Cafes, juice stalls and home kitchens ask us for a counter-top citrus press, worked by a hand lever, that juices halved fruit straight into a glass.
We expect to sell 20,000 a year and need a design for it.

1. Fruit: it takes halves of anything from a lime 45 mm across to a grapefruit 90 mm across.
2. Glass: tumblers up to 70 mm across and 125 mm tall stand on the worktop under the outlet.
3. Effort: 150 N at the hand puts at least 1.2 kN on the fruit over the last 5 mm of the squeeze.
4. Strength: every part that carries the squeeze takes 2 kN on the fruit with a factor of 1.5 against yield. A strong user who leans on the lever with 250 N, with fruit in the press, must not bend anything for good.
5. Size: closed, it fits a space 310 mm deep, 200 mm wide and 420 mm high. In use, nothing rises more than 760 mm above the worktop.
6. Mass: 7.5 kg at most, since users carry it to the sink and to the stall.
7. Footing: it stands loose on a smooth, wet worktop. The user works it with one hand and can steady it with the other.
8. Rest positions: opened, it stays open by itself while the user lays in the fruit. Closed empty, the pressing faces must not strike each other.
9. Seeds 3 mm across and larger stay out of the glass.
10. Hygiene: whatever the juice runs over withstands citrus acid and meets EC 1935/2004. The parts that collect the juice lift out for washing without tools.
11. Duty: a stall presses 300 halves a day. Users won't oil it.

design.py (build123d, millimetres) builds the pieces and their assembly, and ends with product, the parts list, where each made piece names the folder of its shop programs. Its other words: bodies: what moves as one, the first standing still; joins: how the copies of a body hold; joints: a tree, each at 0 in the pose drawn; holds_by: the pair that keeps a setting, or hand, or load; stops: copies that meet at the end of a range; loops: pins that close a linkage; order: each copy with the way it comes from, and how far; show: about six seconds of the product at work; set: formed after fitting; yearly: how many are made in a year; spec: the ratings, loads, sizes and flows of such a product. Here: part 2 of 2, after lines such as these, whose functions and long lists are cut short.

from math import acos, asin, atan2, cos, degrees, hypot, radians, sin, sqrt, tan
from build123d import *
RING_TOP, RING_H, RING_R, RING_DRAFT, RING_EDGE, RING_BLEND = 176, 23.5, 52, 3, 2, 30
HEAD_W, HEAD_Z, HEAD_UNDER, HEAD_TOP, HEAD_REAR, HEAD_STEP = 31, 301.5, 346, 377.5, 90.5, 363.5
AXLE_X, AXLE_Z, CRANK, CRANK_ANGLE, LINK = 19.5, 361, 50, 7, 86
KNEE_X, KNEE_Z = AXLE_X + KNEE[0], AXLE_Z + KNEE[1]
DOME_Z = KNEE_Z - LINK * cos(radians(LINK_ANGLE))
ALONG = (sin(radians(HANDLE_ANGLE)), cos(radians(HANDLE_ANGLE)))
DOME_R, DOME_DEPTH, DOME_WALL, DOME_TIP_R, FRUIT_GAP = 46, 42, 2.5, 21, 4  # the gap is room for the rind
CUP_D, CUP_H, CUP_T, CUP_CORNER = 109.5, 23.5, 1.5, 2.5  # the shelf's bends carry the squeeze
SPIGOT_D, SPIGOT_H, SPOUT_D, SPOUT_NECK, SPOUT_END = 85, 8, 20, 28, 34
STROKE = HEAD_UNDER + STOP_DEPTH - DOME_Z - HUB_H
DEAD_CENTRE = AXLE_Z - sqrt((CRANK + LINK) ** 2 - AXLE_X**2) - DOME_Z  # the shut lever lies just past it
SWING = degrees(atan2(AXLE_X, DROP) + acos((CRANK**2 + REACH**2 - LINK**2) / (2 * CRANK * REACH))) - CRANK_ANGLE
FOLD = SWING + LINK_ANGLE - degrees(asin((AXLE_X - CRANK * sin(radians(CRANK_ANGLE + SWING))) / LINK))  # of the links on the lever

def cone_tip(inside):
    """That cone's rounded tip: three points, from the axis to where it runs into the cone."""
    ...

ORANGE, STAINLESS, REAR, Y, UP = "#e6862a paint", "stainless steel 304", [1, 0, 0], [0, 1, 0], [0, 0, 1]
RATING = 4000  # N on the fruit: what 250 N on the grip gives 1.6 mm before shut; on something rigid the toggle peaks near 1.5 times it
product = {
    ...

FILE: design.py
    "joins": [
        *[[f"Foot-{n}", "Base-1", "press"] for n in (1, 2, 3, 4)],
        ["Guide bush-1", "Head-1", "press"], ["Guide bush-2", "Head-1", "press"],
        ["Bumper-1", "Ring bracket-1", "press"], ["Grip-1", "Lever-1", "press"],
        ["Column bolt-1", "Column-1", "glue"], ["Column screw-1", "Base-1", "glue"],  # thread-locking adhesive
        ["Column pin-1", "Ring bracket-1", "press"], ["Column pin-1", "Column-1", "press"],
        ["Column pin-2", "Head-1", "press"], ["Column pin-2", "Column-1", "press"],
        ["Link bush-1", "Link-1", "press"], ["Link bush-2", "Link-2", "press"],  # wet with food-grade retaining compound, which seals seat and seam
        ["Funnel-1", "Ring bracket-1", "rests"], ["Strainer-1", "Funnel-1", "rests"],
        *[[pin, f"Cap-{n}", "stake"] for n, pin in enumerate(("Axle-1", "Axle-1", "Link pin-1", "Link pin-2", "Dome pin-1", "Dome pin-1"), 1)],
    ],
    # The pivots run in food-grade grease, rod and dome pin dry in their bushes. The lever's weight keeps it on either stop; open, it leans 13 degrees past its balance.
    "joints": [
        {"name": "lever", "type": "hinge", "on": "frame", "moves": "lever", "at": [AXLE_X, 0, AXLE_Z], "axis": Y, "range": [0, SWING], "holds_by": "hand"},
        {"name": "knee", "type": "hinge", "on": "lever", "moves": "links", "at": [KNEE_X, 0, KNEE_Z], "axis": Y, "range": [-FOLD, 0]},
        {"name": "ram", "type": "slide", "on": "frame", "moves": "ram", "at": [0, 0, HEAD_UNDER], "axis": UP, "range": [DEAD_CENTRE, STROKE]},
    ],
    "loops": [{"between": ["links", "ram"], "at": [0, 0, DOME_Z], "axis": Y}],
    "stops": [{"joint": "lever", "at": 0, "between": ["Lever-1", "Bumper-1"]},
              {"joint": "lever", "at": SWING, "between": ["Dome-1", "Head-1"]}],
    "order": [
        {"put": ["Base-1"]},
        {"put": [f"Foot-{n}" for n in (1, 2, 3, 4)], "from": [0, 0, -1], "travel": 20},
        {"put": ["Column-1"], "from": UP, "travel": 40},
        {"put": ["Column screw-1"], "from": REAR, "travel": 20},  # it turns the column to face the front, and holds it while the bolt is tightened
        {"put": ["Column bolt-1"], "from": [0, 0, -1], "travel": 45},
        {"put": ["Ring bracket-1"], "from": UP, "travel": 220},
        {"put": ["Column pin-1"], "from": REAR, "travel": 40},
        {"put": ["Bumper-1"], "from": [-1, 0, 0], "travel": 25},
        {"put": ["Funnel-1"], "from": UP, "travel": 45},
        {"put": ["Strainer-1"], "from": UP, "travel": 30},
        {"group": "near link", "steps": [{"put": ["Link-1"]}, {"put": ["Link bush-1"], "from": [0, -1, 0], "travel": 15}]},
        {"group": "far link", "steps": [{"put": ["Link-2"]}, {"put": ["Link bush-2"], "from": Y, "travel": 15}]},
        {"group": "hanger", "steps": [
            {"put": ["Dome-1"]},
            {"put": ["Dome pin-1"], "from": [0, -1, 0], "travel": 55},
            {"put": ["@near link"], "from": [0, -1, 0], "travel": 20},
            {"put": ["@far link"], "from": Y, "travel": 20},
            {"put": ["Cap-5"], "from": [0, -1, 0], "travel": 10},
            {"put": ["Cap-6"], "from": Y, "travel": 10}]},
        {"group": "fork", "steps": [
            {"put": ["Lever-1"]},
            {"put": ["@hanger"], "from": REAR, "travel": 90},
            {"put": ["Link pin-1"], "from": Y, "travel": 29},
            {"put": ["Cap-3"], "from": [0, -1, 0], "travel": 10},
            {"put": ["Link pin-2"], "from": [0, -1, 0], "travel": 28.8},
            {"put": ["Cap-4"], "from": Y, "travel": 10},
            {"put": ["Grip-1"], "from": [-ALONG[0], 0, -ALONG[1]], "travel": 80}]},
        {"group": "top", "steps": [
            {"put": ["Head-1"]},
            {"put": ["Guide bush-1"], "from": [0, 0, -1], "travel": 20},
            {"put": ["Guide bush-2"], "from": UP, "travel": 20},
            {"put": ["@fork"], "from": [-1, 0, 0], "travel": 80},
            {"put": ["Axle-1"], "from": [0, -1, 0], "travel": 95},
            {"put": ["Cap-1"], "from": [0, -1, 0], "travel": 10},
            {"put": ["Cap-2"], "from": Y, "travel": 10},
            {"put": ["Guide rod-1"], "from": UP, "travel": 150},
            {"put": ["Rod screw-1"], "from": REAR, "travel": 15}]},
        {"put": ["@top"], "from": UP, "travel": 60},
        {"put": ["Column pin-2"], "from": REAR, "travel": 40},
    ],
    "spec": {
        "size": [None, 175, 380], "grams": 6500,
        "work": [{"drive": "lever", "by": "arm", "out": "ram", "travel": 95, "newtons": 1100}],  # the force is that of the last 5 mm, and about half of it at mid-stroke
        "loads": [{"on": "Strainer-1", "newtons": RATING, "way": [0, 0, -1], "at": [0, 0, DOME_Z + cone_tip(DOME_WALL + FRUIT_GAP)[0][1]]},
                  {"on": "Dome-1", "newtons": RATING, "way": UP, "at": [0, 0, DOME_Z + cone_tip(DOME_WALL)[0][1]]},
                  {"joint": "lever", "newtons": 250}],
        "flows": [{"of": "juice", "bar": 0, "in": [DOME_R + 3, 0, RING_TOP + CUP_H / 2], "out": [0, 0, RING_TOP - SPOUT_END + 2], "bore": 2}],
    },

    "show": [{"move": {"lever": SWING}, "seconds": 2.5}, {"move": {"lever": 40}, "seconds": 1.5}, {"move": {"lever": 0}, "seconds": 2}],
}
